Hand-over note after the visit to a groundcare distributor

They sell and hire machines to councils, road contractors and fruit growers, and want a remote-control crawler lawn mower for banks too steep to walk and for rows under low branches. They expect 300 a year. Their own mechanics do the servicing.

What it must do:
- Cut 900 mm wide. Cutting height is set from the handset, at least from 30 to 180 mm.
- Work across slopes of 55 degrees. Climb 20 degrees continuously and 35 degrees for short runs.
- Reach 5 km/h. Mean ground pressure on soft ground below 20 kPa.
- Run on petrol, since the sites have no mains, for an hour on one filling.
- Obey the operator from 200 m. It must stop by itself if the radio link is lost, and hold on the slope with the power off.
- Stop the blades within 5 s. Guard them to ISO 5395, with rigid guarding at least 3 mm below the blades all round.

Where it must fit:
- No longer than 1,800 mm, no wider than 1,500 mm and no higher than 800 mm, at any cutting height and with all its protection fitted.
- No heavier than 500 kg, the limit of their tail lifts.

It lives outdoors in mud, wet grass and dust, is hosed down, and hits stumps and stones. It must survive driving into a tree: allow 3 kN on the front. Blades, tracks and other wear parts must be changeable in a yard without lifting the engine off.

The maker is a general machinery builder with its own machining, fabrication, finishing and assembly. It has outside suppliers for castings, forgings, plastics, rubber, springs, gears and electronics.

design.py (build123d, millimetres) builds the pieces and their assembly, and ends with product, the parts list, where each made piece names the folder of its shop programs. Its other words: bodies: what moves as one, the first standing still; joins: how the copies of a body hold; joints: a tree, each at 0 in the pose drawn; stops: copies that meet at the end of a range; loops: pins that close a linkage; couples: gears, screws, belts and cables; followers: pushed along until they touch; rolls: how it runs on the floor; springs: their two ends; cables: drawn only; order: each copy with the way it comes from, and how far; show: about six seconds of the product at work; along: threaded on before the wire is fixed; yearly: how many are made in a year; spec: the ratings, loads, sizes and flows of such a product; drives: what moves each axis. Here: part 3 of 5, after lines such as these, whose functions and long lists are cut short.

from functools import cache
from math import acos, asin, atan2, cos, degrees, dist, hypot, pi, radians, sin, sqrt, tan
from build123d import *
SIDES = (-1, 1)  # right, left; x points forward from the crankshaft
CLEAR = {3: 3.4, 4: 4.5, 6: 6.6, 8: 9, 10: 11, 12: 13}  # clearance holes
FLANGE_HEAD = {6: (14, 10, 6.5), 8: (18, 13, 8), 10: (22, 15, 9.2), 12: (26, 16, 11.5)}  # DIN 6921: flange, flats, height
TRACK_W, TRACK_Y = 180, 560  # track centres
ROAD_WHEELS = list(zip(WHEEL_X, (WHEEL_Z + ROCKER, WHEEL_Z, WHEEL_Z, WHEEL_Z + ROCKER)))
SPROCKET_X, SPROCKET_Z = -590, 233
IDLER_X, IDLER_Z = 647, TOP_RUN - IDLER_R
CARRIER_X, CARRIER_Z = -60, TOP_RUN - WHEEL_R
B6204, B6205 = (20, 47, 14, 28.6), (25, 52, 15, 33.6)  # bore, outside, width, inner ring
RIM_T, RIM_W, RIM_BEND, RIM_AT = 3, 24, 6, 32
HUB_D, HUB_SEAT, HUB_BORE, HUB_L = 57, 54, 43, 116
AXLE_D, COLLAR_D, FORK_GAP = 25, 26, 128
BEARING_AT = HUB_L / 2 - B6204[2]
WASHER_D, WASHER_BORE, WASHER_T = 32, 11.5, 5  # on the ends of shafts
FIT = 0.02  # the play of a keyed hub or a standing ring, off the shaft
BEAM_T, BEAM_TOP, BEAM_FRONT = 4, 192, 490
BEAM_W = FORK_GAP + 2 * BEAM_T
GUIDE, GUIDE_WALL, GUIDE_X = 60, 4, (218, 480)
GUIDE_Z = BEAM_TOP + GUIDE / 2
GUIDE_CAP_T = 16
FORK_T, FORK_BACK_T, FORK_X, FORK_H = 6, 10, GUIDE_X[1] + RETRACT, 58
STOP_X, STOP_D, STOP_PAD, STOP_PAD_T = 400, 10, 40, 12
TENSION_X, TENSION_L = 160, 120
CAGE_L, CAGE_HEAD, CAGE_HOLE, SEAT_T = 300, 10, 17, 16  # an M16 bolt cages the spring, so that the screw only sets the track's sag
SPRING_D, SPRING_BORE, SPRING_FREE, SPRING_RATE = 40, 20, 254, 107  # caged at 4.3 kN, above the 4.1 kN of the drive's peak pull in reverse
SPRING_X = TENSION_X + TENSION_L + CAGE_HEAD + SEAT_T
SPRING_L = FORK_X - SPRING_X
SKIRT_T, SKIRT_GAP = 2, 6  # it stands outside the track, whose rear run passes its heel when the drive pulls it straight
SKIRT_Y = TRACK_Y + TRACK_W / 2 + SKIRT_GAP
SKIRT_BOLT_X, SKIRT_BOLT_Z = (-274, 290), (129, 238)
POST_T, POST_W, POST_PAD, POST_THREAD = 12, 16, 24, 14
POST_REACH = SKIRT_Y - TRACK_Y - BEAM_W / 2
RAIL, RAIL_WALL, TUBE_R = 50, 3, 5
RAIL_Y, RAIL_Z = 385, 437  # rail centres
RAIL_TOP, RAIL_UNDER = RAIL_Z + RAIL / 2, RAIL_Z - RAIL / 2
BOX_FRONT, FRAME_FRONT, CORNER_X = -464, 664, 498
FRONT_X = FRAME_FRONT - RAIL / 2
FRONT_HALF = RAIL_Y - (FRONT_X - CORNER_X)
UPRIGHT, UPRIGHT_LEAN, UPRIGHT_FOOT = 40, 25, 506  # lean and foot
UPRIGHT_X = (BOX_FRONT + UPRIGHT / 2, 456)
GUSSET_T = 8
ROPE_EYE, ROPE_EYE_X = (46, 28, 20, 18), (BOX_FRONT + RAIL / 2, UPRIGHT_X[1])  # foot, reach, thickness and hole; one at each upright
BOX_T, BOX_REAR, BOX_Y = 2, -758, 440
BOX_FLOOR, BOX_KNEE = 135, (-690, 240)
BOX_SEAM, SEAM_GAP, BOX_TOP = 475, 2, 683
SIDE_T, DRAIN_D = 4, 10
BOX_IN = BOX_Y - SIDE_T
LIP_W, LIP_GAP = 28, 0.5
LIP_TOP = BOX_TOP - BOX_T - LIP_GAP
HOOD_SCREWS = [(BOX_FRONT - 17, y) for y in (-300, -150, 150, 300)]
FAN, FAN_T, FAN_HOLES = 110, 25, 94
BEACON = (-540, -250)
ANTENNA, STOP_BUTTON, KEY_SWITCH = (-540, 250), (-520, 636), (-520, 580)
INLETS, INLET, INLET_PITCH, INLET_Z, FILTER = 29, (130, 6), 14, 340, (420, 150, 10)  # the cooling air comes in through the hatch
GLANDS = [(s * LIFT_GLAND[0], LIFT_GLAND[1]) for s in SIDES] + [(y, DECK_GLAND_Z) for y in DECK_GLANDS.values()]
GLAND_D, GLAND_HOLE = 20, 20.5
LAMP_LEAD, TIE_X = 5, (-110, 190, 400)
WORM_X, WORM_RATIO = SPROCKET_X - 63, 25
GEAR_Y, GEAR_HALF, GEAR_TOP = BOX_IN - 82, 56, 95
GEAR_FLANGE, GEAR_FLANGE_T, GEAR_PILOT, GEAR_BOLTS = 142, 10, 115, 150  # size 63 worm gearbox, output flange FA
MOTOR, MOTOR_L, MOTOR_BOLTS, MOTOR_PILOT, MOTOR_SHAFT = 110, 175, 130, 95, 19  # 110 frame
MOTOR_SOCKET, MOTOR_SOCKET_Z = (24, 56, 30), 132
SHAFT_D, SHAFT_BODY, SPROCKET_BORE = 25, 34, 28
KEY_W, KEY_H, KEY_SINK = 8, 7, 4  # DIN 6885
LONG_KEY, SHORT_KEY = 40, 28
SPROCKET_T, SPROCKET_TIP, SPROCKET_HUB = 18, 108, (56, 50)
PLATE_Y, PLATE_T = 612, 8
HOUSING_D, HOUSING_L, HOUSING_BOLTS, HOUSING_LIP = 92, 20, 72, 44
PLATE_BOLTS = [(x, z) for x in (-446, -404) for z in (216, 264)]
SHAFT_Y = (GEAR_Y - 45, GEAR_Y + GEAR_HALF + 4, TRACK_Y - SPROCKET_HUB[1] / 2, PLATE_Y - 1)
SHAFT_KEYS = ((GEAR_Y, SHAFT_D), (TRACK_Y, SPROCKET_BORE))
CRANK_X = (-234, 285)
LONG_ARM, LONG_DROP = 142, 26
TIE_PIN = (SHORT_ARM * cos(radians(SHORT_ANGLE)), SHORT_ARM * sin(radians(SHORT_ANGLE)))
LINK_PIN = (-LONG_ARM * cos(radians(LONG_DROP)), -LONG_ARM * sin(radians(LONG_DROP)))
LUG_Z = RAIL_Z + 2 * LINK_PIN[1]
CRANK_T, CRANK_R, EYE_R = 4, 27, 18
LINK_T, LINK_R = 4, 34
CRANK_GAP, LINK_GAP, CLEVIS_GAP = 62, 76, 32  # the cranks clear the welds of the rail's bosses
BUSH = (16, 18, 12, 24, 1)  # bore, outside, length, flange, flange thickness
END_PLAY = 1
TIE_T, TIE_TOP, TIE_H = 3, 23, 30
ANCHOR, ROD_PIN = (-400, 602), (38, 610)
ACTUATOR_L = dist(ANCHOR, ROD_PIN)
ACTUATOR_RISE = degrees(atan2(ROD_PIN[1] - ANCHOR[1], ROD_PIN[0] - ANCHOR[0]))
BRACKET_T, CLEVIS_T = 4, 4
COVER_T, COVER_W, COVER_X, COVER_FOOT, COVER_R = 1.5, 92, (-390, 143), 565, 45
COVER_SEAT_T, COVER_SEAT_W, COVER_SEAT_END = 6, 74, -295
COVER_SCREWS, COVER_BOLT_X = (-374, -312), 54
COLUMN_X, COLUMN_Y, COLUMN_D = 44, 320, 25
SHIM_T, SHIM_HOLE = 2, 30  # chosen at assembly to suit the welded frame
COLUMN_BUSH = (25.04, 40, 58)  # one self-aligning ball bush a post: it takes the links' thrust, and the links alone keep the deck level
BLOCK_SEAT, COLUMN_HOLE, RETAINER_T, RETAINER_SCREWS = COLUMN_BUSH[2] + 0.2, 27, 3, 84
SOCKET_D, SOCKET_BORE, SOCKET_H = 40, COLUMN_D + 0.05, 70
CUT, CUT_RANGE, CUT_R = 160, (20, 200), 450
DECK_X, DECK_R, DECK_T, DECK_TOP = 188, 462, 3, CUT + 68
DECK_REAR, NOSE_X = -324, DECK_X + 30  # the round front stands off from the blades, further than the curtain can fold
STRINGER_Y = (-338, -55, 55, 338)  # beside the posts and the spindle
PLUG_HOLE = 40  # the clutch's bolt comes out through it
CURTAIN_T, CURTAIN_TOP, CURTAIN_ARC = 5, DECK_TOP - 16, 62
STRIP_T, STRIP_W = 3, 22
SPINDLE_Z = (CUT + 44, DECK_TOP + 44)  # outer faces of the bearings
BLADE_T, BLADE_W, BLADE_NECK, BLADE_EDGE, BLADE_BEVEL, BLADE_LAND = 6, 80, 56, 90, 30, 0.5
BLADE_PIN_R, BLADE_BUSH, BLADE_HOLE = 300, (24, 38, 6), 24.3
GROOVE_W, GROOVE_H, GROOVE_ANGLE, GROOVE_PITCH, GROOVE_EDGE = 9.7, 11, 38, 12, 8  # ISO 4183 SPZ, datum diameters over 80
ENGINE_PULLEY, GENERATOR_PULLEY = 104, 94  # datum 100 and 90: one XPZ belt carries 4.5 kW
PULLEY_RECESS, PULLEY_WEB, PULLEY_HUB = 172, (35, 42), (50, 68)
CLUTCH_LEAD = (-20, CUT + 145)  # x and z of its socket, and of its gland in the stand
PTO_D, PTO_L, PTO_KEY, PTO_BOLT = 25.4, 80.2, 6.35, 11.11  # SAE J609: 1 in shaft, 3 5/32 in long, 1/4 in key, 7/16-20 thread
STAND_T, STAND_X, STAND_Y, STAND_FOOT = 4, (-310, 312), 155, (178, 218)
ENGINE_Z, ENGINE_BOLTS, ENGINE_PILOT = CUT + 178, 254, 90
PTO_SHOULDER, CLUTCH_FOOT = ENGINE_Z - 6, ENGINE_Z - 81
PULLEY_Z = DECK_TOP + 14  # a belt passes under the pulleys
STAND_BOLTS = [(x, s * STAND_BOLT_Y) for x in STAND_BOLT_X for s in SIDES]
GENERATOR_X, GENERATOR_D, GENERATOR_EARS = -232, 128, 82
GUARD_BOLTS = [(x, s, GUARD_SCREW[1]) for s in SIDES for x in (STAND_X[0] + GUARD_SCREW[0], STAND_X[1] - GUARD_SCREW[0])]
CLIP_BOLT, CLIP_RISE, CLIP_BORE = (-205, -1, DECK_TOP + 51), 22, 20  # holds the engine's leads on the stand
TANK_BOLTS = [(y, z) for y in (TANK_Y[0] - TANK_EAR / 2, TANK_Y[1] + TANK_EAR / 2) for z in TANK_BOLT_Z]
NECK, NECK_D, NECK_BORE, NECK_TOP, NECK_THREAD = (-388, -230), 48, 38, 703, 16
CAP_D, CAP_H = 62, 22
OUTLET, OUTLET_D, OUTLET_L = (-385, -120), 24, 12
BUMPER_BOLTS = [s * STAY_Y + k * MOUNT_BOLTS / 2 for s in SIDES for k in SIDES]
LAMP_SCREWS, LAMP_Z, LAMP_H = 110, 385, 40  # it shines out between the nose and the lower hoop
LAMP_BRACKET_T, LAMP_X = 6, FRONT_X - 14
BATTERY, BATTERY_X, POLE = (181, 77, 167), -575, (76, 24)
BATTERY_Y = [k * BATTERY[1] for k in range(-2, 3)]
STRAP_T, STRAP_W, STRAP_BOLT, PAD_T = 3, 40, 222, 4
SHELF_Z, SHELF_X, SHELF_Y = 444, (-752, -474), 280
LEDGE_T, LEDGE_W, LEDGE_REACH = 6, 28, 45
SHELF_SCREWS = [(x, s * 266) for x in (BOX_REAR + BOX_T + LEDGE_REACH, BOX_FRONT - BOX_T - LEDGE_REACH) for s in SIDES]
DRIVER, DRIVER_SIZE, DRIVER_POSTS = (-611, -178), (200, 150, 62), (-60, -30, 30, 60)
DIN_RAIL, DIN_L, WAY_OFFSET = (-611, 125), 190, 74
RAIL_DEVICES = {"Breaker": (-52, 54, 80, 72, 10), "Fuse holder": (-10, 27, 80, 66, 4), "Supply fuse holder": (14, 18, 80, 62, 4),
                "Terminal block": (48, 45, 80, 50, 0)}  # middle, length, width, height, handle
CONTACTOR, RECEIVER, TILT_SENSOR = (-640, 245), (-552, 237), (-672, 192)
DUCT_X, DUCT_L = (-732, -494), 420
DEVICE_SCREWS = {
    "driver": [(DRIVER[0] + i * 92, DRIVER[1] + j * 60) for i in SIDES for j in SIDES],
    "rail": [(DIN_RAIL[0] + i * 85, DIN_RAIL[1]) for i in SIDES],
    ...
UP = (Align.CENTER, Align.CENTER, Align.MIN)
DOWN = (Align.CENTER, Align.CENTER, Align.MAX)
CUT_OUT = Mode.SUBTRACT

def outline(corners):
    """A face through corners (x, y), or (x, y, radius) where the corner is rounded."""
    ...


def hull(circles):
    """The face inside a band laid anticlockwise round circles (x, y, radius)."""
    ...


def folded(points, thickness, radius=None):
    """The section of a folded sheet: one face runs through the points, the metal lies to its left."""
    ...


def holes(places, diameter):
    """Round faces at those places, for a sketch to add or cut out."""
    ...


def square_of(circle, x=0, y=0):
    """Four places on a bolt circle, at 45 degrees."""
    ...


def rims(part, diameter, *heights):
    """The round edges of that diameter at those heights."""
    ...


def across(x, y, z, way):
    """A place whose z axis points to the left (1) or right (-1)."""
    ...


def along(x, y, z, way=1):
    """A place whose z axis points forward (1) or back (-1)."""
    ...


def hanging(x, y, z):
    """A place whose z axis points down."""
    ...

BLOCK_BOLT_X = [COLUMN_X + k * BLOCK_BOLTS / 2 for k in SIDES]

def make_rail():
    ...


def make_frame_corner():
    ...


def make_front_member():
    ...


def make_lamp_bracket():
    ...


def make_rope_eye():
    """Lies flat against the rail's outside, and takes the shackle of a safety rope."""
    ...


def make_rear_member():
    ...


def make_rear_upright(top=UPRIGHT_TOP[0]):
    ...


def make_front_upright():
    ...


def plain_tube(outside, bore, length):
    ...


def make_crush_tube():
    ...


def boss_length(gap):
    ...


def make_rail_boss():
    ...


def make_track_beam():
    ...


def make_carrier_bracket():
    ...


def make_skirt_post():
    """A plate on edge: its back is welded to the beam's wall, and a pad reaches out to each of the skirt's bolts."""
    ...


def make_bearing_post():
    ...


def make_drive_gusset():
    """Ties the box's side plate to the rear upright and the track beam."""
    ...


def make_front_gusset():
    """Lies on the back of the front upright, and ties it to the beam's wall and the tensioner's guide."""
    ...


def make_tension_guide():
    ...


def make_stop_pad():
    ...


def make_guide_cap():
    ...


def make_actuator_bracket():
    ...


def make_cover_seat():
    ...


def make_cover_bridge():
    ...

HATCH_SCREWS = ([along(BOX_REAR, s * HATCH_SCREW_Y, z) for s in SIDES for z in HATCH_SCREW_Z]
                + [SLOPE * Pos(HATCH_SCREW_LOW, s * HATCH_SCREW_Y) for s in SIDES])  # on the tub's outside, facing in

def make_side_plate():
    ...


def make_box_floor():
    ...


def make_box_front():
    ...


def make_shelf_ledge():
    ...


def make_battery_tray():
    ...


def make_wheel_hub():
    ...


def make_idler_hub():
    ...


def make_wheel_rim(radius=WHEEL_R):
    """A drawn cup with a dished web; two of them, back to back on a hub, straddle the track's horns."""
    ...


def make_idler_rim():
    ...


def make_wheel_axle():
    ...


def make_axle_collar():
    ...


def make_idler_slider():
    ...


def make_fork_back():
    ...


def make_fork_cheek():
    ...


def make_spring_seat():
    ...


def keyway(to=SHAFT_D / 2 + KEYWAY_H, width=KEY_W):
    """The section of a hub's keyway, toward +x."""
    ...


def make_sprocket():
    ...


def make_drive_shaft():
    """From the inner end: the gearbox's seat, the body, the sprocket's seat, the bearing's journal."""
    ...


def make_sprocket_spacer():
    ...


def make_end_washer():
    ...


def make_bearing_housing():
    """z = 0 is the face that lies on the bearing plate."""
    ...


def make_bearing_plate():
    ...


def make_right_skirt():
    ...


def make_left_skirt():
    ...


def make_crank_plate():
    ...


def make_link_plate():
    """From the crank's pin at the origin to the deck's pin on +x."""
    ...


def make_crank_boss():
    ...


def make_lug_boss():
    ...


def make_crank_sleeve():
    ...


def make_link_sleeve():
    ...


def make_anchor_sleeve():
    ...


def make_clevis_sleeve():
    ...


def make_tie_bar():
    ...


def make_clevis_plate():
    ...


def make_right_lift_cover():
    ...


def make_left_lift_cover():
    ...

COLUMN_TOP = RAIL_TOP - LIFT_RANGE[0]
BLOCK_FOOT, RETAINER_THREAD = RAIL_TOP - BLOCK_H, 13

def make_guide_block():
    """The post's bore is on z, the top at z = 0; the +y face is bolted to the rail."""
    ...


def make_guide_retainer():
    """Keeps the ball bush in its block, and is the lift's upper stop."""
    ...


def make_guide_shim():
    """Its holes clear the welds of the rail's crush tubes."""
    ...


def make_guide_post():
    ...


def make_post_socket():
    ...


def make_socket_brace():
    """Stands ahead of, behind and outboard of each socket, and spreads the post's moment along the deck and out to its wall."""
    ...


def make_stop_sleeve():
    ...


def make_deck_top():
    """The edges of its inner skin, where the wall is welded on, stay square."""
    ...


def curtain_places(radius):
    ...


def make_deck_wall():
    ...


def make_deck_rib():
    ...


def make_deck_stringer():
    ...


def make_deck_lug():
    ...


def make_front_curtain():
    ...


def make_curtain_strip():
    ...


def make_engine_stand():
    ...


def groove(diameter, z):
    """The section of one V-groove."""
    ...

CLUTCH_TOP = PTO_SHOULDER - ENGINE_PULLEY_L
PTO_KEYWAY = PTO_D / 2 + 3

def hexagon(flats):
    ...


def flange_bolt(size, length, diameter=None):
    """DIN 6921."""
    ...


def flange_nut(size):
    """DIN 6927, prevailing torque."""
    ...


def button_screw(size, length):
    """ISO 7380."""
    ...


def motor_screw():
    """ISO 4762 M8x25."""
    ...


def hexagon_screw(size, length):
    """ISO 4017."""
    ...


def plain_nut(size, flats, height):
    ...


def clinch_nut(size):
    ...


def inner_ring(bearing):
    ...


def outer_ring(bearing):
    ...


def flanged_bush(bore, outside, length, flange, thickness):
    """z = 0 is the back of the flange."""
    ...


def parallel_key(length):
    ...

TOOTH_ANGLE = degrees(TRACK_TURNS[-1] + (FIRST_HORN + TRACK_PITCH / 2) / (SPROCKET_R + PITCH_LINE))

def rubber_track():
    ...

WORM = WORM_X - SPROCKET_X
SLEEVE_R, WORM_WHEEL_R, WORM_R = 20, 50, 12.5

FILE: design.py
def gearbox():
    """The finned case; the output is on y, the worm stands behind it."""
    with BuildPart() as case:
        with BuildSketch(Plane.XZ):
            RectangleRounded(140, 140, 14)
        extrude(amount=GEAR_HALF - 10, both=True)
        with BuildSketch(Plane.XZ):
            Circle(54)
        extrude(amount=GEAR_HALF - 3, both=True)
        with BuildSketch(Plane.XY.offset(-66)), Locations((WORM, 0)):
            Circle(34)
        extrude(amount=GEAR_TOP + 66)
        with Locations([(WORM - 6, 0, z) for z in range(-54, 60, 16)]):
            Box(66, 80, 4)
        with BuildSketch(Plane.XY.offset(GEAR_TOP)), Locations((WORM, 0)):
            RectangleRounded(MOTOR, MOTOR, 8)
            add(holes(square_of(MOTOR_BOLTS), 8), mode=CUT_OUT)
        extrude(amount=-14)
        with Locations(across(0, 0, 0, 1)):
            Cylinder(SLEEVE_R + 0.05, 2 * GEAR_HALF, mode=CUT_OUT)
            Cylinder(WORM_WHEEL_R + 2, 30.4, mode=CUT_OUT)
        with Locations((WORM, 0, -56)):
            Cylinder(WORM_R + 0.05, GEAR_TOP + 56, align=UP, mode=CUT_OUT)
        with Locations((WORM, 0, GEAR_TOP)):
            Cylinder(15.05, 47, align=DOWN, mode=CUT_OUT)
            Cylinder(MOTOR_PILOT / 2 + 0.05, 4, align=DOWN, mode=CUT_OUT)
        with Locations((WORM, 0, GEAR_TOP - 30)):
            Cylinder(18.05, 12.2, mode=CUT_OUT)
    return case.part


def gearbox_flange():
    """z = 0 is the face that is bolted to the side plate."""
    with BuildPart() as flange:
        with BuildSketch():
            RectangleRounded(GEAR_FLANGE, GEAR_FLANGE, 16)
            add(holes(square_of(GEAR_BOLTS), CLEAR[10]), mode=CUT_OUT)
        extrude(amount=-GEAR_FLANGE_T)
        Cylinder(54, BOX_IN - GEAR_Y - GEAR_HALF + 3, align=DOWN)
        Cylinder(GEAR_PILOT / 2, SIDE_T, align=UP)
        Hole(30)
    return flange.part


def worm_wheel():
    with BuildPart() as wheel:
        Cylinder(SLEEVE_R, 2 * GEAR_HALF)
        Cylinder(WORM_WHEEL_R, 30)
        Hole(SHAFT_D / 2)
        extrude(keyway(), amount=GEAR_HALF, both=True, mode=CUT_OUT)
    return wheel.part


MOTOR_KEY = (MOTOR_SHAFT / 2 + 2.5, 6)


def worm():
    """z = 0 is the gearbox's motor face."""
    with BuildPart() as shaft:
        with Locations((0, 0, -4)):
            Cylinder(WORM_R, GEAR_TOP + 51, align=DOWN)
            Cylinder(15, 41.8, align=DOWN)
        with Locations((0, 0, -30)):  # its thrust collar
            Cylinder(18, 12)
        Cylinder(MOTOR_SHAFT / 2, 42, align=DOWN, mode=CUT_OUT)
        extrude(keyway(MOTOR_KEY[0] + 0.3, MOTOR_KEY[1]), amount=-42, mode=CUT_OUT)
    return shaft.part


ROTOR = (28, 30, 110)  # radius, foot and length of the motor's magnets


def track_motor():
    with BuildPart() as motor:
        with BuildSketch():
            RectangleRounded(MOTOR, MOTOR, 8)
            add(holes(square_of(MOTOR_BOLTS), CLEAR[8]), mode=CUT_OUT)
        extrude(amount=12)
        with BuildSketch(Plane.XY.offset(12)):
            Rectangle(MOTOR, MOTOR)
            with Locations(square_of(MOTOR * sqrt(2))):
                RectangleRounded(42, 42, 9, mode=CUT_OUT)
        extrude(amount=MOTOR_L - 12)
        Cylinder(MOTOR_PILOT / 2, 3, align=DOWN)
        with Locations((MOTOR / 2, 0, MOTOR_SOCKET_Z)):  # keyed sockets for phases, Hall sensors and brake
            Box(*MOTOR_SOCKET, align=(Align.MIN, Align.CENTER, Align.MIN))
        with Locations((0, 0, -3)):
            Cylinder(MOTOR_SHAFT / 2 + 0.05, MOTOR_L + 3, align=UP, mode=CUT_OUT)
        with Locations((0, 0, ROTOR[1] - 0.2)):
            Cylinder(ROTOR[0] + 0.6, ROTOR[2] + 0.4, align=UP, mode=CUT_OUT)
    return motor.part


def motor_brake():
    with BuildPart() as brake:
        Cylinder(48, 50, align=UP)
        fillet(rims(brake, 96, 50), 6)
        Cylinder(MOTOR_SHAFT / 2 + 0.05, 32, align=UP, mode=CUT_OUT)
    return brake.part


def motor_rotor():
    with BuildPart() as rotor:
        with Locations((0, 0, -40)):
            Cylinder(MOTOR_SHAFT / 2, MOTOR_L + 70, align=UP)
        with Locations((0, 0, ROTOR[1])):
            Cylinder(ROTOR[0], ROTOR[2], align=UP)
        extrude(Pos(0, 0, -8) * keyway(*MOTOR_KEY), amount=-30)
    return rotor.part


ROD_R, ROD_FROM = 13, 150


def actuator():
    """The anchor eye is at the origin, the rod runs along x, and the motor lies over it."""
    with BuildPart() as case:
        with BuildSketch(Plane.XZ), Locations((15, 23)):
            RectangleRounded(62, 88, 12)
        extrude(amount=RAIL / 2 - 0.5, both=True)
        with Locations(along(40, 0, 0)):
            Cylinder(20, 270, align=UP)
        with Locations(along(40, 0, 44)):
            Cylinder(21, 230, align=UP)
            Cylinder(8, 242, align=UP)  # keyed socket
        with Locations(along(50, 0, 0)):
            Cylinder(ROD_R + 0.05, 300, align=UP, mode=CUT_OUT)
        with Locations(across(0, 0, 0, 1)):
            Hole(BUSH[0] / 2)
    return case.part


def actuator_rod():
    with BuildPart() as rod:
        with Locations(along(ROD_FROM, 0, 0)):
            Cylinder(ROD_R, ACTUATOR_L - ROD_FROM, align=UP)
        with Locations(across(ACTUATOR_L, 0, 0, 1)):
            Cylinder(15, CLEVIS_GAP - END_PLAY)
            Hole(BUSH[0] / 2)
    return rod.part


SHROUD_Z, SHROUD_R = 189, 165  # the engine's pieces have their origin on the crankshaft, in the mounting face
SHROUD_ROWS = [(0, 0, 378), (22, 0, 375), (50, 3, 364), (76, 10, 343), (96, 22, 312), (107, 34, 278), (111, 46, 245)]  # height, inset, nose
STARTER, FILTER_AT, MUFFLER = (95, -152), (-55, 38), (205, 385, -186, -96, 26, 160)
SOLENOID, OIL_NECK, OIL_NECK_L = (40, -143), (-104, -165, 78), 112
JOURNAL_R = 17.5


def engine():
    """Sump, crankcase, finned cylinder, head and rocker cover."""
    with BuildPart() as block:
        with BuildSketch():
            Circle(118)
            with Locations(square_of(ENGINE_BOLTS)):
                Circle(17)
        extrude(amount=34)
        Cylinder(ENGINE_PILOT / 2, STAND_T, align=DOWN)
        with BuildSketch(Plane.XY.offset(34)):
            add(hull([(-60, -62, 58), (100, -85, 35), (100, 85, 35), (-60, 62, 58)]))
        extrude(amount=SHROUD_Z - 34)
        with Locations(along(130, 0, 115)):
            Cylinder(56, 170, align=UP)
        with Locations([(x, 0, 115) for x in range(150, 290, 12)]):
            Box(4, 160, 136)
        with BuildSketch(Plane.YZ.offset(296)), Locations((0, 115)):
            RectangleRounded(150, 130, 14)
        extrude(amount=34)
        with BuildSketch(Plane.YZ.offset(330)), Locations((0, 115)):
            RectangleRounded(120, 100, 22)
        extrude(amount=34, taper=8)
        with Locations(across(313, -70, 100, -1)):  # exhaust stub
            Cylinder(15, -70 - MUFFLER[3], align=UP)
        with Locations(OIL_NECK):  # oil filler and dipstick
            Cylinder(11, OIL_NECK_L, align=UP)
            Box(24, -OIL_NECK[1] - 80, 24, align=(Align.CENTER, Align.MIN, Align.MIN))
        with Locations(square_of(ENGINE_BOLTS)):
            Cylinder(5, 26, align=UP, mode=CUT_OUT)
        with Locations((0, 0, -STAND_T)):
            Cylinder(JOURNAL_R + 0.05, SHROUD_Z + STAND_T, align=UP, mode=CUT_OUT)
        with Locations((0, 0, 115)):
            Cylinder(62, 70.4, mode=CUT_OUT)
    return block.part


PTO_END = -PTO_L


def crankshaft():
    shoulder = PTO_SHOULDER - ENGINE_Z
    with BuildPart() as shaft:
        with BuildSketch(Plane.XZ):
            add(outline([(0, PTO_END + 30), (PTO_BOLT / 2, PTO_END + 30), (PTO_BOLT / 2, PTO_END), ((PTO_D - FIT) / 2, PTO_END), ((PTO_D - FIT) / 2, shoulder), (JOURNAL_R, shoulder),
                         (JOURNAL_R, 80), (60, 80), (60, 150), (JOURNAL_R, 150), (JOURNAL_R, SHROUD_Z - 2), (0, SHROUD_Z - 2)]))
        revolve(axis=Axis.Z)
        with Locations((PTO_KEYWAY - 0.3, 0, PTO_END + 4)):
            Box(PTO_KEY, PTO_KEY, 68, align=(Align.MAX, Align.CENTER, Align.MIN))
    return shaft.part


SHROUD_TOP = SHROUD_Z + SHROUD_ROWS[-1][0]


def engine_shroud():
    with BuildPart() as shroud:
        for height, inset, nose in SHROUD_ROWS:
            with BuildSketch(Plane.XY.offset(SHROUD_Z + height)):
                add(hull([(0, 0, SHROUD_R - inset / 2), (nose - 60, inset / 2 - 66, 60), (nose - 60, 66 - inset / 2, 60)]))
        loft()
        with Locations((0, 0, SHROUD_TOP)):  # the fan's inlet
            Cylinder(112, 30, align=DOWN, mode=CUT_OUT)
    return shroud.part


def fan_screen():
    with BuildPart() as screen:
        with BuildSketch(Plane.XY.offset(SHROUD_TOP)):
            for outer, inner in ((130, 112), (98, 95), (81, 78), (64, 61), (47, 44)):
                Circle(outer)
                Circle(inner, mode=CUT_OUT)
            Circle(28)
            with PolarLocations(70, 18):
                Rectangle(92, 3)
            with PolarLocations(100, 3):
                Circle(13)
        extrude(amount=8)
        with Locations((0, 0, SHROUD_TOP + 8)), PolarLocations(100, 3):  # its three sunk screws
            Cylinder(8, 4, align=DOWN, mode=CUT_OUT)
        with BuildSketch(Plane.XY.offset(SHROUD_TOP + 4)), PolarLocations(100, 3):
            RegularPolygon(5, 6)
        extrude(amount=3)
    return screen.part


def starter_motor():
    with BuildPart() as starter:
        with Locations((*STARTER, SHROUD_Z)):
            Cylinder(30, 118, align=DOWN)
            Cylinder(32, 26, align=DOWN)
        with Locations(along(STARTER[0], STARTER[1], 100, -1)):  # terminal stud
            Cylinder(5, 42, align=UP)
    return starter.part


def starter_solenoid():
    with BuildPart() as solenoid:
        with Locations((*SOLENOID, SHROUD_Z)):
            Cylinder(21, 68, align=DOWN)
            with GridLocations(24, 1, 2, 1):  # studs for the battery's lead and the motor's
                Cylinder(4, 80, align=DOWN)
    return solenoid.part


def oil_cap():
    with BuildPart() as cap:
        Cylinder(19, 20, align=UP)
        fillet(rims(cap, 38, 20), 4)
        with PolarLocations(21, 10):  # finger grips
            Cylinder(4, 20, align=UP, mode=CUT_OUT)
    return cap.part


def oil_filter():
    with BuildPart() as can:
        Cylinder(34, 66, align=UP)
        fillet(rims(can, 68, 66), 8)
    return can.part


def engine_regulator():
    """The finned rectifier for the 12 V charging coil."""
    with BuildPart() as regulator:
        Box(44, 10, 56, align=(Align.CENTER, Align.MAX, Align.MIN))
        with GridLocations(10, 1, 5, 1):
            Box(3, 24, 56, align=(Align.CENTER, Align.MAX, Align.MIN))
        with Locations((-26, -8, 42)):  # the engine's keyed socket
            Box(12, 14, 20)
    return regulator.part


def fuel_filter():
    with BuildPart() as body:
        Cylinder(11, 48, align=UP)
        fillet(rims(body, 22, 0, 48), 5)
        with Locations((0, 0, 24)):
            Cylinder(3, 72)
            Box(12, 16, 10, align=(Align.CENTER, Align.MIN, Align.CENTER))
        with Locations((0, 0, -5)):  # the hose's clip
            Cylinder(6, 5)
    return body.part


def air_cleaner():
    with BuildPart() as box:
        with BuildSketch(Plane.XY.offset(110)), Locations((255, 195)):
            RectangleRounded(220, 96, 24)
        extrude(amount=130)
        fillet(box.edges().group_by(Axis.Z)[-1], 12)
        with BuildSketch(Plane.XY.offset(240)), Locations((255, 195)):  # the lid's knob
            Circle(20)
            with PolarLocations(24, 6):
                Circle(8, mode=CUT_OUT)
        extrude(amount=10)
        with Locations(across(313, 75, 135, 1)):  # carburettor
            Cylinder(16, 80, align=UP)
    return box.part


def muffler():
    x0, x1, y0, y1, z0, z1 = MUFFLER
    with BuildPart() as can:
        with BuildSketch(Plane.YZ.offset(x0)), Locations(((y0 + y1) / 2, (z0 + z1) / 2)):
            RectangleRounded(y1 - y0, z1 - z0, 30)
        extrude(amount=x1 - x0)
        with Locations(along(x1, (y0 + y1) / 2, z0 + 40)):
            Cylinder(13, 10, align=UP)
            Cylinder(11, 20, mode=CUT_OUT)
    return can.part


def wire(points, radius=2):
    path = Wire.make_polygon(points, close=False)
    path = Wire(FilletPolyline(points, radius=14, mode=Mode.PRIVATE).edges()) if len(points) > 2 else path
    return Solid.sweep(Plane(points[0], z_dir=Vector(points[1]) - Vector(points[0])) * Face(Wire.make_circle(radius)), path)


def muffler_guard():
    """Welded wire round the muffler."""
    x0, x1, y0, y1, z0, z1 = MUFFLER
    side, front, foot, top, inner = y0 - 16, x1 + 21, z0 - 14, z1 + 16, y1 - 20
    hoops = [wire([(x, inner, foot), (x, side + 3, foot), (x, side + 3, top), (x, inner, top)]) for x in range(x0 - 10, x1, 32)]
    bars = [wire([(x0 - 15, side, z), (front, side, z), (front, inner + 20, z)]) for z in range(foot + 18, top - 14, 26)]
    ends = [wire([(x0 - 15, y, top + 3), (front + 3, y, top + 3), (front + 3, y, foot - 3), (x0 - 15, y, foot - 3)]) for y in (side + 24, inner - 10)]
    feet = [wire([(x0 + 22 + k * 96, side + 3, foot + 83), (x0 + 22 + k * 96, y0, foot + 83)], 1.6) for k in (0, 1)]
    return hoops[0].fuse(*hoops[1:], *bars, *ends, *feet)


GENERATOR_STUDS = ((20, 14), (20, 38))


def generator():
    with BuildPart() as case:
        with BuildSketch():
            SlotCenterToCenter(2 * GENERATOR_EARS, 28, rotation=90)
            add(holes([(0, s * GENERATOR_EARS) for s in SIDES], CLEAR[8]), mode=CUT_OUT)
        extrude(amount=12)
        Cylinder(GENERATOR_D / 2, 122, align=UP)
        fillet(rims(case, GENERATOR_D, 122), 14)
        with Locations((0, 0, 88)), PolarLocations(GENERATOR_D / 2, 14):  # cooling slots
            Box(12, 10, 26, mode=CUT_OUT)
        with Locations([(*stud, 122) for stud in GENERATOR_STUDS]):
            Cylinder(4, 12, align=UP)
        Cylinder(8.55, 110, align=UP, mode=CUT_OUT)
        with Locations((0, 0, 55)):
            Cylinder(42.5, 60.4, mode=CUT_OUT)
    return case.part


def generator_rotor():
    middle = CLUTCH_TOP + GROOVE_EDGE - ENGINE_Z
    foot, top, rim = middle - GROOVE_EDGE, middle + GROOVE_EDGE, GENERATOR_PULLEY / 2
    with BuildPart() as rotor:
        with BuildSketch(Plane.XZ):
            add(outline([(0, foot), (rim, foot), (rim, top), (8.5, top), (8.5, 25), (42, 25), (42, 85), (8.5, 85), (8.5, 108), (0, 108)]))
            add(groove(GENERATOR_PULLEY, middle), mode=CUT_OUT)
        revolve(axis=Axis.Z)
    return rotor.part


def filler_cap():
    """z = 0 is the face that seals on the neck."""
    with BuildPart() as cap:
        with Locations((0, 0, -NECK_THREAD)):
            Cylinder(CAP_D / 2, CAP_H, align=UP)
            fillet(rims(cap, CAP_D, CAP_H - NECK_THREAD), 5)
            with PolarLocations(CAP_D / 2 + 4, 8):  # finger grips
                Cylinder(7, CAP_H, align=UP, mode=CUT_OUT)
        Cylinder(NECK_D / 2, NECK_THREAD, align=DOWN, mode=CUT_OUT)
    return cap.part


def cap_vent():
    with BuildPart() as vent:
        Cylinder(5, 12, align=UP)
        with Locations(along(0, 0, 6, -1)):
            Cylinder(2.5, 34, align=UP)
        with Locations(along(-32, 0, 6, -1)):
            Cylinder(5.5, 28, align=UP)
    return vent.part

def fuel_tap():
    with BuildPart() as tap:
        Cylinder(6, OUTLET_L - 1, align=DOWN)
        extrude(hexagon(17), amount=6)
        Cylinder(7, 30, align=UP)
        with Locations(along(0, 0, 22)):
            Cylinder(3.5, 24, align=UP)
        with Locations(along(15, 0, 22)):  # the hose's clip
            Cylinder(6, 5)
        with Locations((0, 0, 30)):
            Box(30, 6, 8, align=UP)
    return tap.part


def battery():
    with BuildPart() as cell:
        Box(*BATTERY, align=UP)
        fillet(cell.edges().filter_by(Axis.Y), 3)
        with Locations([(-POLE[0], s * POLE[1], BATTERY[2]) for s in SIDES]):  # toward the hatch
            Box(12, 12, 8, align=UP)
    return cell.part


def footed(length, width, screws):
    """The sketch of a device's foot, with its screw holes."""
    plate = outline([(i * length / 2, j * width / 2, 3) for i, j in ((1, -1), (1, 1), (-1, 1), (-1, -1))])
    return Face(plate.outer_wire(), [hole.outer_wire() for hole in holes(screws, CLEAR[4])])


def own_screws(device, centre):
    return [(x - centre[0], y - centre[1]) for x, y in DEVICE_SCREWS[device]]


def motor_driver():
    length, width, height = DRIVER_SIZE
    with BuildPart() as driver:
        extrude(footed(length, width, own_screws("driver", DRIVER)), amount=3)
        Box(length - 34, width, height, align=UP)
        with Locations((0, 0, height)):
            Cylinder(38, 12, align=DOWN, mode=CUT_OUT)
            Cylinder(14, 12, align=DOWN)
            with PolarLocations(0, 3):
                Box(80, 3, 3, align=DOWN)
        with Locations([(x, s * (width / 2 - 12), height) for x in DRIVER_POSTS for s in SIDES]):  # terminals
            Cylinder(6, 6, align=UP)
    return driver.part


def din_rail():
    """EN 60715, 35 x 7.5."""
    with BuildPart() as rail:
        with BuildSketch(Plane.YZ):
            add(folded([(-17.5, 6.5), (-13.5, 6.5), (-13.5, 0), (13.5, 0), (13.5, 6.5), (17.5, 6.5)], 1, 0.5))
        extrude(amount=DIN_L / 2, both=True)
        with Locations(own_screws("rail", DIN_RAIL)):
            Hole(CLEAR[4] / 2)
    return rail.part


def rail_device(length, width, height, handle):
    """Clips on the top-hat rail."""
    with BuildPart() as device:
        with BuildSketch(Plane.YZ):
            catch = [(16, 7.5), (16, 22), (17.5, 22), (17.5, 6.5), (16.7, 6.5), (16.7, 5), (18, 2), (19, 2), (19, 22), (20.5, 22), (20.5, 3)]
            half = catch + [(width / 2, 3), (width / 2, height - 16), (width / 4, height - 16), (width / 4, height)]
            add(outline(half + [(-y, z) for y, z in half[::-1]]))
        extrude(amount=length / 2, both=True)
        if handle:
            with Locations((0, 0, height)):
                Box(length - 6, 8, handle, align=UP)
    return device.part


def contactor():
    with BuildPart() as relay:
        extrude(footed(88, 40, own_screws("contactor", CONTACTOR)), amount=3)
        Cylinder(27, 60, align=UP)
        with Locations([(k * 14, 0, 60) for k in SIDES]):
            Cylinder(4, 14, align=UP)
        with Locations(along(0, 0, 66)):  # the precharge resistor, across the studs
            Cylinder(3, 22)
    return relay.part


def tilt_sensor():
    with BuildPart() as sensor:
        extrude(footed(60, 30, own_screws("tilt", TILT_SENSOR)), amount=3)
        Box(34, 30, 14, align=UP)
    return sensor.part


def receiver():
    with BuildPart() as radio:
        extrude(footed(76, 40, own_screws("receiver", RECEIVER)), amount=3)
        Box(50, 40, 18, align=UP)
    return radio.part


def wire_duct():
    with BuildPart() as duct:
        with BuildSketch(Plane.XZ):
            add(outline([(-12.5, 0), (12.5, 0), (12.5, 30), (11, 30), (11, 3), (-11, 3), (-11, 30), (-12.5, 30)]))
        extrude(amount=DUCT_L / 2, both=True)
        with Locations((0, 0, 10)), GridLocations(1, 40, 1, 10):
            Box(26, 12, 20, align=UP, mode=CUT_OUT)
        with Locations([(0, y) for x, y in DEVICE_SCREWS["duct"][:2]]):
            Hole(CLEAR[4] / 2)
    return duct.part


def box_fan():
    with BuildPart() as fan:
        with BuildSketch():
            RectangleRounded(FAN, FAN, 6)
            Circle(FAN / 2 - 3, mode=CUT_OUT)
            add(holes(square_of(FAN_HOLES * sqrt(2)), 4), mode=CUT_OUT)
        extrude(amount=FAN_T)
        with Locations((0, 0, FAN_T)):
            Cylinder(19, FAN_T - 3, align=DOWN)
            Box(FAN - 2, 5, 2, align=DOWN)
        with Locations((0, 0, 12)), PolarLocations(33, 7):
            Box(32, 20, 1.5, rotation=(35, 0, 0))
    return fan.part


def panel_device(head, height, thread, length, edge=3):
    """A round head on the panel at z = 0, and a threaded neck through it."""
    with BuildPart() as device:
        Cylinder(head / 2, height, align=UP)
        fillet(rims(device, head, height), edge)
        Cylinder(thread / 2, length, align=DOWN)
    return device.part


def stop_button():
    with BuildPart() as button:
        add(panel_device(30, 16, 22, 40, 1))
        with Locations((0, 0, 16)):
            Cylinder(20, 12, align=UP)
        fillet(rims(button, 40, 28), 7)
    return button.part


def key_switch():
    with BuildPart() as switch:
        add(panel_device(30, 10, 22, 40, 2))
        with BuildSketch(Plane.XZ), Locations((0, 20)):
            RectangleRounded(22, 24, 6)
        extrude(amount=1.5, both=True)
    return switch.part


def cable_gland():
    with BuildPart() as gland:
        add(panel_device(23, 26, GLAND_D, 10, 5))
        extrude(hexagon(24), amount=6)
        Hole(6.5)
    return gland.part


def grommet(length, width, wall, rim=0):
    """Sits in a round or oval hole of a wall, whose face is z = 0. rim: the rubber round its opening; without one it is a blind plug."""
    shape = lambda more: hull([(k * (length - width) / 2, 0, width / 2 + more) for k in SIDES]) if length > width else holes([(0, 0)], width + 2 * more)[0]
    with BuildPart() as ring:
        extrude(shape(0), amount=-wall)
        for z in (0, -wall - 1):
            extrude(Pos(0, 0, z) * shape(1.5), amount=1)
        if rim:
            extrude(shape(-rim), amount=wall + 1, both=True, mode=CUT_OUT)
    return ring.part


def cable_clip():
    """A lined P-clip; its screw is on z."""
    with BuildPart() as clip:
        with BuildSketch():
            add(hull([(0, 0, 7.5), (7.5, CLIP_RISE, 0), (-7.5, CLIP_RISE, 0)]))
            Circle(CLEAR[6] / 2, mode=CUT_OUT)
        extrude(amount=2)
        with Locations(along(0, CLIP_RISE, CLIP_BORE / 2 + 2.5)):
            Cylinder(CLIP_BORE / 2 + 2, 15)
            Cylinder(CLIP_BORE / 2, 15, mode=CUT_OUT)
    return clip.part


def battery_pad():
    """Lines the strap over the batteries and down their ends."""
    end = BATTERY_Y[-1] + BATTERY[1] / 2
    half = [(end, 0), (end, -100), (end + PAD_T, -100), (end + PAD_T, PAD_T, STRAP_T)]
    with BuildPart() as pad:
        with BuildSketch(Plane.YZ):
            add(outline(half + [(-c[0], *c[1:]) for c in half[::-1]]))
        extrude(amount=STRAP_W / 2, both=True)
    return pad.part


def work_lamp():
    with BuildPart() as lamp:
        with BuildSketch(Plane.YZ):
            SlotCenterToCenter(LAMP_SCREWS, 20)
            add(holes([(k * LAMP_SCREWS / 2, 0) for k in SIDES], CLEAR[6]), mode=CUT_OUT)
        extrude(amount=3)
        with BuildSketch(Plane.YZ):
            RectangleRounded(LAMP_SCREWS - 24, LAMP_H, 8)
        extrude(amount=26)
        with Locations((13, 0, -LAMP_H / 2)):  # keyed socket
            Box(14, 18, 10, align=DOWN)
    return lamp.part


def cable_tie():
    """Round the rail, and over the lead that lies on it."""
    half = RAIL / 2
    loop = lambda more: hull([(y * (half - TUBE_R), z * (half - TUBE_R), TUBE_R + more) for y, z in ((-1, 1), (-1, -1), (1, -1), (1, 1))]
                             + [(0, half + LAMP_LEAD / 2, LAMP_LEAD / 2 + more)])
    with BuildPart() as tie:
        with BuildSketch(Plane.YZ):
            add(loop(1.3))
            add(loop(0), mode=CUT_OUT)
        extrude(amount=2.4, both=True)
    return tie.part


def filter_mat():
    with BuildPart() as mat:
        with BuildSketch(Plane.YZ):
            Rectangle(*FILTER[:2])
        extrude(amount=FILTER[2])
    return mat.part


def lip_gasket():
    """Drawn at its free thickness, on the front wall's lip."""
    with BuildPart() as gasket:
        with BuildSketch(Plane.XY.offset(LIP_TOP)):
            with Locations((BOX_FRONT - LIP_W, 0)):
                Rectangle(LIP_W - 2 * BOX_T, 2 * BOX_IN, align=(Align.MIN, Align.CENTER))
            add(holes(HOOD_SCREWS, CLEAR[6] + 1), mode=CUT_OUT)
        extrude(amount=LIP_GAP + 0.25)
    return gasket.part


def hood_gasket():
    """Drawn at its free thickness; the hood's edge presses into it."""
    with BuildPart() as gasket:
        with BuildSketch(Plane.XY.offset(BOX_SEAM)):
            half = [(BOX_REAR, BOX_Y), (BOX_FRONT - BOX_T, BOX_Y), (BOX_FRONT - BOX_T, BOX_IN), (BOX_REAR + BOX_T, BOX_IN)]
            add(outline([(x, -y) for x, y in half] + half[::-1]))
        extrude(amount=SEAM_GAP + 1)
    return gasket.part


# ================================================================ Places
AXLES = [(x, s * TRACK_Y, z) for s in SIDES for x, z in ROAD_WHEELS + [(CARRIER_X, CARRIER_Z)]]
IDLERS = [(IDLER_X, s * TRACK_Y, IDLER_Z) for s in SIDES]
STATIONS = [(x, s) for s in SIDES for x in CRANK_X]
CRANK_PIVOTS = [(x, s, RAIL_Z) for x, s in STATIONS]
TIE_PIVOTS = [(x + TIE_PIN[0], s, RAIL_Z + TIE_PIN[1]) for x, s in STATIONS]
LINK_PIVOTS = [(x + LINK_PIN[0], s, RAIL_Z + LINK_PIN[1]) for x, s in STATIONS]
LUG_PIVOTS = [(x, s, LUG_Z) for x, s in STATIONS]
ANCHORS = [(ANCHOR[0], s, ANCHOR[1]) for s in SIDES]
ROD_PINS = [(ROD_PIN[0], s, ROD_PIN[1]) for s in SIDES]
MOTOR_Z = SPROCKET_Z + GEAR_TOP
SHELF_TOP = SHELF_Z + BOX_T
SEAT_Z = BOX_TOP - COVER_T - COVER_SEAT_T
BLADE_PINS = [Pos(DECK_X, 0, CUT) * Rot(0, 0, angle) * Pos(BLADE_PIN_R) for angle in (0, 180)]


def both_ends(axles, half):
    """Two places on each axle, that far from its middle and facing away from it."""
    return [across(x, y + k * half, z, k) for x, y, z in axles for k in SIDES]


def on_rails(pivots):
    return [(x, s * RAIL_Y, z) for x, s, z in pivots]


def outboard(pivots, half):
    """A place on each lift pivot, that far outboard of the rail's middle (inboard if negative) and facing away from it."""
    return [across(x, s * (RAIL_Y + half), z, s if half > 0 else -s) for x, s, z in pivots]


def through(pivots, length):
    return [across(x, y - length / 2, z, 1) for x, y, z in on_rails(pivots)]


def pairs(pivots, half):
    return [Pos(x, y + k * half, z) for x, y, z in on_rails(pivots) for k in SIDES]


def on_drive(side, y):
    """On the drive shaft, facing outboard and turned so that the sprocket's teeth meet the track's holes."""
    return Pos(SPROCKET_X, side * y, SPROCKET_Z) * Rot(0, -TOOTH_ANGLE, 0) * Rot(-90 * side, 0, 0)


def upright_place(side, x):
    return Pos(x, side * UPRIGHT_FOOT, BEAM_TOP) * Rot(0, 0, 90 - 90 * side) * Rot(UPRIGHT_LEAN, 0, 0)


def on_guide(side, x):
    """On the tensioner's axis, with z outboard."""
    return across(x, side * TRACK_Y, GUIDE_Z, side)


def on_rail_device(name):
    return Pos(DIN_RAIL[0] + RAIL_DEVICES[name][0], DIN_RAIL[1], SHELF_TOP)


def copies_at(places, piece):
    return [place * piece for place in places]


if __name__ == "__main__":
    wheels, at_engine, at_actuator = AXLES + IDLERS, Pos(0, 0, ENGINE_Z), [Pos(x, y, z) * Rot(0, -ACTUATOR_RISE, 0) for x, y, z in on_rails(ANCHORS)]
    wide_pivots = TIE_PIVOTS + LINK_PIVOTS + LUG_PIVOTS
    crank_half, tie_half, link_half = CRANK_GAP / 2 + CRANK_T, LINK_GAP / 2 + TIE_T, LINK_GAP / 2 + LINK_T
    anchor_half, clevis_half = RAIL / 2 + BRACKET_T, CLEVIS_GAP / 2 + CLEVIS_T
    at_nose, at_spindle, at_motors = Pos(NOSE_X), Pos(DECK_X, 0, DECK_TOP), [Pos(WORM_X, s * GEAR_Y, MOTOR_Z) for s in SIDES]
    spindle_bearings = [Pos(DECK_X, 0, z) for z in (SPINDLE_Z[0], SPINDLE_Z[1] - B6205[2])]
    drive_bearings = [on_drive(s, PLATE_Y - B6205[2]) for s in SIDES]
    spindle_ends = [hanging(DECK_X, 0, CUT + BLADE_T), Pos(DECK_X, 0, PULLEY_Z + PULLEY_HUB[1])]
    end_washers = [on_drive(s, PLATE_Y) for s in SIDES] + spindle_ends + [Pos(COLUMN_X, s * COLUMN_Y, COLUMN_TOP) for s in SIDES]
    pulley_end, at_clip = hanging(0, 0, CLUTCH_FOOT), across(CLIP_BOLT[0], -STAND_Y, CLIP_BOLT[2], -1)
    panel_places = [Pos(*BEACON, BOX_TOP), Pos(*ANTENNA, BOX_TOP), *[across(x, BOX_Y, z, 1) for x, z in (STOP_BUTTON, KEY_SWITCH)]]
    behind_panel = Pos(0, 0, -BOX_T) * Rot(180, 0, 0)
    gland_places, stand_gland = [along(BOX_FRONT, y, z) for y, z in GLANDS], across(CLUTCH_LEAD[0], STAND_Y, CLUTCH_LEAD[1], 1)
    hood_sides = [Pos(0, s * (BOX_Y - BOX_T / 2)) for s in SIDES]
    assembly = Compound(children=[
        *copies_at([Pos(BOX_FRONT, s * RAIL_Y, RAIL_Z) * Rot(90 - 90 * s, 0, 0) for s in SIDES], make_rail()),  # Rail
        *copies_at([Pos(CORNER_X, s * RAIL_Y, RAIL_Z) * Rot(0, 0, -45 * s) * Rot(90 - 90 * s, 0, 0) for s in SIDES], make_frame_corner()),  # Frame corner
        Pos(FRONT_X, FRONT_HALF, RAIL_Z) * Rot(0, 0, -90) * make_front_member(),  # Front member-1
        Pos(BOX_FRONT + RAIL / 2, RAIL / 2 - RAIL_Y, RAIL_Z) * Rot(0, 0, 90) * make_rear_member(),  # Rear member-1
        *copies_at([upright_place(s, UPRIGHT_X[0]) for s in SIDES], make_rear_upright()),  # Rear upright
        *copies_at([upright_place(s, UPRIGHT_X[1]) for s in SIDES], make_front_upright()),  # Front upright
        *copies_at(through([(x, s, RAIL_Z) for s in SIDES for x in BLOCK_BOLT_X], RAIL) + [along(FRAME_FRONT - RAIL, y, RAIL_Z) for y in BUMPER_BOLTS], make_crush_tube()),  # Crush tube
        *copies_at(through(CRANK_PIVOTS, boss_length(CRANK_GAP)), make_rail_boss()),  # Rail boss
        *copies_at([Pos(0, s * TRACK_Y) for s in SIDES], make_track_beam()),  # Track beam
        *copies_at([Pos(CARRIER_X, s * TRACK_Y, BEAM_TOP) for s in SIDES], make_carrier_bracket()),  # Carrier bracket
        *copies_at([Pos(x, s * (SKIRT_Y - POST_REACH), sum(SKIRT_BOLT_Z) / 2) * Rot(0, 0, 90 - 90 * s) for s in SIDES for x in SKIRT_BOLT_X], make_skirt_post()),  # Skirt post
        *copies_at([Pos(0, s * (PLATE_Y - POST_T / 2)) for s in SIDES], make_bearing_post()),  # Bearing post
        *copies_at([Pos(BOX_FRONT - GUSSET_T / 2) * Rot(0, 0, 90 - 90 * s) for s in SIDES], make_drive_gusset()),  # Drive gusset
        *copies_at([Pos(UPRIGHT_X[1] - (UPRIGHT + GUSSET_T) / 2) * Rot(0, 0, 90 - 90 * s) for s in SIDES], make_front_gusset()),  # Front gusset
        *copies_at([on_guide(s, GUIDE_X[0]) for s in SIDES], make_tension_guide()),  # Tension guide
        *copies_at([on_guide(s, STOP_X) * Pos(0, 0, GUIDE / 2) for s in SIDES], make_stop_pad()),  # Stop pad
        *copies_at([along(GUIDE_X[0], s * TRACK_Y, GUIDE_Z, -1) for s in SIDES], make_guide_cap()),  # Guide cap
        *copies_at(pairs([(0, s, 0) for s in SIDES], (RAIL + BRACKET_T) / 2), make_actuator_bracket()),  # Actuator bracket
        *copies_at([Pos(0, s * RAIL_Y, SEAT_Z) for s in SIDES], make_cover_seat()),  # Cover seat
        *copies_at([Pos(COVER_BOLT_X, s * RAIL_Y, SEAT_Z) for s in SIDES], make_cover_bridge()),  # Cover bridge
        Pos(LAMP_X) * make_lamp_bracket(),  # Lamp bracket-1
        *copies_at([Pos(x, s * (RAIL_Y + RAIL / 2), RAIL_Z) * Rot(0, 0, 90 - 90 * s) for s in SIDES for x in ROPE_EYE_X], make_rope_eye()),  # Rope eye
        *copies_at([Pos(0, s * (BOX_Y - SIDE_T / 2)) for s in SIDES], make_side_plate()),  # Side plate
        Pos() * make_box_floor(),  # Box floor-1
        Pos() * make_box_front(),  # Box front-1
        *copies_at([Pos(x, y, SHELF_Z - LEDGE_T) * Rot(0, 0, angle) for (x, y), angle in zip(SHELF_SCREWS, (0, 0, 180, 180))], make_shelf_ledge()),  # Shelf ledge
        Pos(BATTERY_X, 0, BOX_FLOOR + BOX_T) * make_battery_tray(),  # Battery tray-1
        *copies_at([Pos(BATTERY_X, s * STRAP_BOLT, BOX_FLOOR + BOX_T + STRAP_T) for s in SIDES] + [along(BOX_FRONT - BOX_T, y, z, -1) for y, z in TANK_BOLTS]
                   + [hanging(x, y, LIP_TOP - BOX_T) for x, y in HOOD_SCREWS] + [place * Pos(0, 0, BOX_T) for place in HATCH_SCREWS]
                   + [across(x, s * (STAND_Y - STAND_T), z, -s) for x, s, z in GUARD_BOLTS + [CLIP_BOLT]], clinch_nut(6)),  # Clinch nut

        *copies_at([across(*axle, 1) for axle in AXLES], make_wheel_hub()),  # Wheel hub
        *copies_at([across(*axle, 1) for axle in IDLERS], make_idler_hub()),  # Idler hub
        *copies_at(both_ends(AXLES, RIM_AT), make_wheel_rim()),  # Wheel rim
        *copies_at(both_ends(IDLERS, RIM_AT), make_idler_rim()),  # Idler rim
        *copies_at([across(*axle, 1) for axle in wheels], make_wheel_axle()),  # Wheel axle
        *copies_at(both_ends(wheels, BEARING_AT), inner_ring(B6204)),  # Wheel bearing 2RS inner
        *copies_at(both_ends(wheels, BEARING_AT), outer_ring(B6204)),  # Wheel bearing 2RS outer
        *copies_at(both_ends(wheels, HUB_L / 2), make_axle_collar()),  # Axle collar
        *copies_at(both_ends(AXLES, BEAM_W / 2), flange_bolt(10, 25)),  # Axle bolt
        *copies_at(both_ends(IDLERS, FORK_GAP / 2 + FORK_T), button_screw(10, 25)),  # Idler screw
        *copies_at([on_guide(s, FORK_X) for s in SIDES], make_idler_slider()),  # Idler slider
        *copies_at([Pos(FORK_X, s * TRACK_Y, GUIDE_Z) for s in SIDES], make_fork_back()),  # Fork back
        *copies_at([Pos(FORK_X, s * TRACK_Y + k * (FORK_GAP + FORK_T) / 2, GUIDE_Z) for s in SIDES for k in SIDES], make_fork_cheek()),  # Fork cheek
        *copies_at([along(SPRING_X - SEAT_T, s * TRACK_Y, GUIDE_Z) for s in SIDES], make_spring_seat()),  # Spring seat
        *copies_at([along(SPRING_X, s * TRACK_Y, GUIDE_Z) for s in SIDES], plain_tube(SPRING_D, SPRING_BORE, SPRING_L)),  # Recoil spring
        *copies_at([along(SPRING_X - SEAT_T, s * TRACK_Y, GUIDE_Z, -1) for s in SIDES], hexagon_screw(16, CAGE_L)),  # Cage bolt
        *copies_at([along(FORK_X + FORK_BACK_T, s * TRACK_Y, GUIDE_Z) for s in SIDES], plain_nut(16, 24, 16)),  # Cage lock nut
        *copies_at([along(TENSION_X, s * TRACK_Y, GUIDE_Z, -1) for s in SIDES], hexagon_screw(16, TENSION_L)),  # Tension screw
        *copies_at([along(GUIDE_X[0] - GUIDE_CAP_T, s * TRACK_Y, GUIDE_Z, -1) for s in SIDES], plain_nut(16, 24, 14.8)),  # Tension lock nut
        *copies_at([on_guide(s, STOP_X) * Pos(0, 0, GUIDE / 2 + STOP_PAD_T) for s in SIDES], flange_bolt(STOP_D, 20)),  # Stop screw
        *copies_at([Pos(0, s * TRACK_Y) for s in SIDES], rubber_track()),  # Track
        Pos(0, -SKIRT_Y) * make_right_skirt(),  # Right skirt-1
        Pos(0, SKIRT_Y) * make_left_skirt(),  # Left skirt-1
        *copies_at([across(x, s * (SKIRT_Y + SKIRT_T), z, s) for s in SIDES for x in SKIRT_BOLT_X for z in SKIRT_BOLT_Z], flange_bolt(8, 12)),  # Skirt bolt

        *copies_at([Pos(SPROCKET_X, s * GEAR_Y, SPROCKET_Z) for s in SIDES], gearbox()),  # Gearbox
        *copies_at([across(SPROCKET_X, s * BOX_IN, SPROCKET_Z, s) for s in SIDES], gearbox_flange()),  # Gearbox flange
        *copies_at([on_drive(s, GEAR_Y) for s in SIDES], worm_wheel()),  # Worm wheel
        *copies_at(at_motors, worm()),  # Worm
        *copies_at(at_motors, track_motor()),  # Track motor
        *copies_at(at_motors, motor_rotor()),  # Motor rotor
        *copies_at([place * Pos(0, 0, MOTOR_L) for place in at_motors], motor_brake()),  # Motor brake
        *copies_at([place * Pos(x, y, 12) for place in at_motors for x, y in square_of(MOTOR_BOLTS)], motor_screw()),  # Motor screw
        *copies_at([across(x, s * BOX_Y, z, s) for s in SIDES for x, z in square_of(GEAR_BOLTS, SPROCKET_X, SPROCKET_Z)], flange_bolt(10, 30)),  # Gearbox bolt
        *copies_at([across(x, s * (BOX_IN - GEAR_FLANGE_T), z, -s) for s in SIDES for x, z in square_of(GEAR_BOLTS, SPROCKET_X, SPROCKET_Z)], flange_nut(10)),  # Gearbox lock nut
        *copies_at([on_drive(s, SHAFT_Y[0]) for s in SIDES], make_drive_shaft()),  # Drive shaft
        *copies_at([on_drive(s, y) * Pos(diameter / 2 - KEY_SINK) for s in SIDES for y, diameter in SHAFT_KEYS], parallel_key(LONG_KEY)),  # Drive key
        *copies_at([on_drive(s, TRACK_Y) for s in SIDES], make_sprocket()),  # Sprocket
        *copies_at([on_drive(s, TRACK_Y + SPROCKET_HUB[1] / 2) for s in SIDES], make_sprocket_spacer()),  # Sprocket spacer
        *copies_at([across(SPROCKET_X, s * PLATE_Y, SPROCKET_Z, s) for s in SIDES], make_bearing_housing()),  # Bearing housing
        *copies_at(drive_bearings + spindle_bearings, inner_ring(B6205)),  # Shaft bearing 2RS inner
        *copies_at(drive_bearings + spindle_bearings, outer_ring(B6205)),  # Shaft bearing 2RS outer
        *copies_at([Pos(0, s * (PLATE_Y + PLATE_T / 2)) for s in SIDES], make_bearing_plate()),  # Bearing plate
        *copies_at([across(x, s * (PLATE_Y + PLATE_T), z, s) for s in SIDES for x, z in PLATE_BOLTS], flange_bolt(10, 20)),  # Plate bolt
        *copies_at([across(x, s * (PLATE_Y + PLATE_T), z, s) for s in SIDES for x, z in square_of(HOUSING_BOLTS, SPROCKET_X, SPROCKET_Z)], flange_bolt(8, 25)),  # Housing bolt
        *copies_at(end_washers + [pulley_end], make_end_washer()),  # End washer
        *copies_at([place * Pos(0, 0, WASHER_T) for place in end_washers], flange_bolt(10, 25)),  # End bolt

        *copies_at(pairs(CRANK_PIVOTS, (CRANK_GAP + CRANK_T) / 2), make_crank_plate()),  # Crank plate
        *copies_at([across(*pin, 1) for pin in on_rails(TIE_PIVOTS + LINK_PIVOTS)], make_crank_boss()),  # Crank boss
        *copies_at([place * Rot(0, LONG_DROP, 0) for place in pairs(LINK_PIVOTS, (LINK_GAP + LINK_T) / 2)], make_link_plate()),  # Link plate
        *copies_at([Pos(*pin) for pin in on_rails(TIE_PIVOTS[::2])], make_tie_bar()),  # Tie bar
        *copies_at(pairs(ROD_PINS, (CLEVIS_GAP + CLEVIS_T) / 2), make_clevis_plate()),  # Clevis plate
        *copies_at(both_ends(on_rails(CRANK_PIVOTS), boss_length(CRANK_GAP) / 2) + both_ends(on_rails(wide_pivots), boss_length(LINK_GAP) / 2), flanged_bush(*BUSH)),  # Pivot bush
        *copies_at(through(CRANK_PIVOTS, CRANK_GAP), make_crank_sleeve()),  # Crank sleeve
        *copies_at(through(wide_pivots, LINK_GAP), make_link_sleeve()),  # Link sleeve
        *copies_at(through(ANCHORS, RAIL), make_anchor_sleeve()),  # Anchor sleeve
        *copies_at(through(ROD_PINS, CLEVIS_GAP), make_clevis_sleeve()),  # Clevis sleeve
        *copies_at(outboard(CRANK_PIVOTS, crank_half), flange_bolt(12, 90)),  # Crank bolt
        *copies_at(outboard(TIE_PIVOTS, tie_half) + outboard(LINK_PIVOTS + LUG_PIVOTS, link_half), flange_bolt(12, 100)),  # Link bolt
        *copies_at(outboard(ANCHORS, anchor_half), flange_bolt(12, 80)),  # Anchor bolt
        *copies_at(outboard(ROD_PINS, clevis_half), flange_bolt(12, 60)),  # Clevis bolt
        *copies_at(outboard(CRANK_PIVOTS, -crank_half) + outboard(TIE_PIVOTS, -tie_half) + outboard(LINK_PIVOTS + LUG_PIVOTS, -link_half)
                   + outboard(ANCHORS, -anchor_half) + outboard(ROD_PINS, -clevis_half), flange_nut(12)),  # Pivot lock nut
        *copies_at(at_actuator, actuator()),  # Actuator
        *copies_at(at_actuator, actuator_rod()),  # Actuator rod
        Pos(0, -RAIL_Y) * make_right_lift_cover(),  # Right lift cover-1
        Pos(0, RAIL_Y) * make_left_lift_cover(),  # Left lift cover-1
        *copies_at([Pos(x, s * RAIL_Y, BOX_TOP) for s in SIDES for x in COVER_SCREWS], button_screw(6, 8)),  # Cover screw
        *copies_at([Pos(COVER_BOLT_X, s * RAIL_Y, BOX_TOP) for s in SIDES], flange_bolt(6, 10)),  # Cover bolt
        *copies_at([Pos(COLUMN_X, s * (RAIL_Y - (RAIL + SHIM_T) / 2), RAIL_Z) for s in SIDES], make_guide_shim()),  # Guide shim
        *copies_at([Pos(COLUMN_X, s * COLUMN_Y, RAIL_TOP) * Rot(0, 0, 90 - 90 * s) for s in SIDES], make_guide_block()),  # Guide block
        *copies_at([Pos(COLUMN_X, s * COLUMN_Y, BLOCK_FOOT) for s in SIDES], plain_tube(COLUMN_BUSH[1], COLUMN_BUSH[0], COLUMN_BUSH[2])),  # Guide bush
        *copies_at([Pos(COLUMN_X, s * COLUMN_Y, BLOCK_FOOT) for s in SIDES], make_guide_retainer()),  # Guide retainer
        *copies_at([hanging(COLUMN_X + k * RETAINER_SCREWS / 2, s * COLUMN_Y, BLOCK_FOOT - RETAINER_T) for s in SIDES for k in SIDES], button_screw(6, 12)),  # Retainer screw
        *copies_at(outboard([(x, s, RAIL_Z) for s in SIDES for x in BLOCK_BOLT_X], RAIL / 2), flange_bolt(12, 80)),  # Guide bolt
        *copies_at([Pos(COLUMN_X, s * COLUMN_Y, DECK_TOP) for s in SIDES], make_guide_post()),  # Guide post
        *copies_at([Pos(COLUMN_X, s * COLUMN_Y, DECK_TOP) for s in SIDES], make_post_socket()),  # Post socket
        *copies_at([Pos(COLUMN_X, s * COLUMN_Y, DECK_TOP) * Rot(0, 0, angle) * Pos(SOCKET_D / 2) for s in SIDES for angle in (0, 180, 90 * s)], make_socket_brace()),  # Socket brace
        *copies_at([Pos(COLUMN_X, s * COLUMN_Y, DECK_TOP + SOCKET_H) for s in SIDES], make_stop_sleeve()),  # Stop sleeve
        *copies_at([hanging(COLUMN_X, s * COLUMN_Y, DECK_TOP - DECK_T) for s in SIDES], flange_bolt(10, 25)),  # Post bolt

        Pos() * make_deck_top(),  # Deck top-1
        at_nose * make_deck_wall(),  # Deck wall-1
        *copies_at([Pos(x, 0, DECK_TOP - DECK_T) for x in CRANK_X], make_deck_rib()),  # Deck rib
        *copies_at([Pos(sum(CRANK_X) / 2, y, DECK_TOP - DECK_T) for y in STRINGER_Y], make_deck_stringer()),  # Deck stringer
        Pos(0, 0, DECK_TOP) * grommet(PLUG_HOLE, PLUG_HOLE, DECK_T),  # Deck plug-1
        *copies_at(pairs(LUG_PIVOTS, (CRANK_GAP + CRANK_T) / 2), make_deck_lug()),  # Deck lug
        *copies_at([across(*pin, 1) for pin in on_rails(LUG_PIVOTS)], make_lug_boss()),  # Lug boss
        at_nose * make_front_curtain(),  # Front curtain-1
        at_nose * make_curtain_strip(),  # Curtain strip-1
        *copies_at([at_nose * place for place in curtain_places(DECK_R + CURTAIN_T + STRIP_T)], flange_bolt(6, 20)),  # Curtain bolt
        *copies_at([at_nose * place * Rot(180, 0, 0) for place in curtain_places(sqrt((DECK_R - DECK_T) ** 2 - (FLANGE_HEAD[6][0] / 2) ** 2))], flange_nut(6)),  # Curtain lock nut
        Pos() * make_engine_stand(),  # Engine stand-1
        *copies_at([Pos(x, y, DECK_TOP + STAND_T) for x, y in STAND_BOLTS], flange_bolt(10, 20)),  # Stand bolt
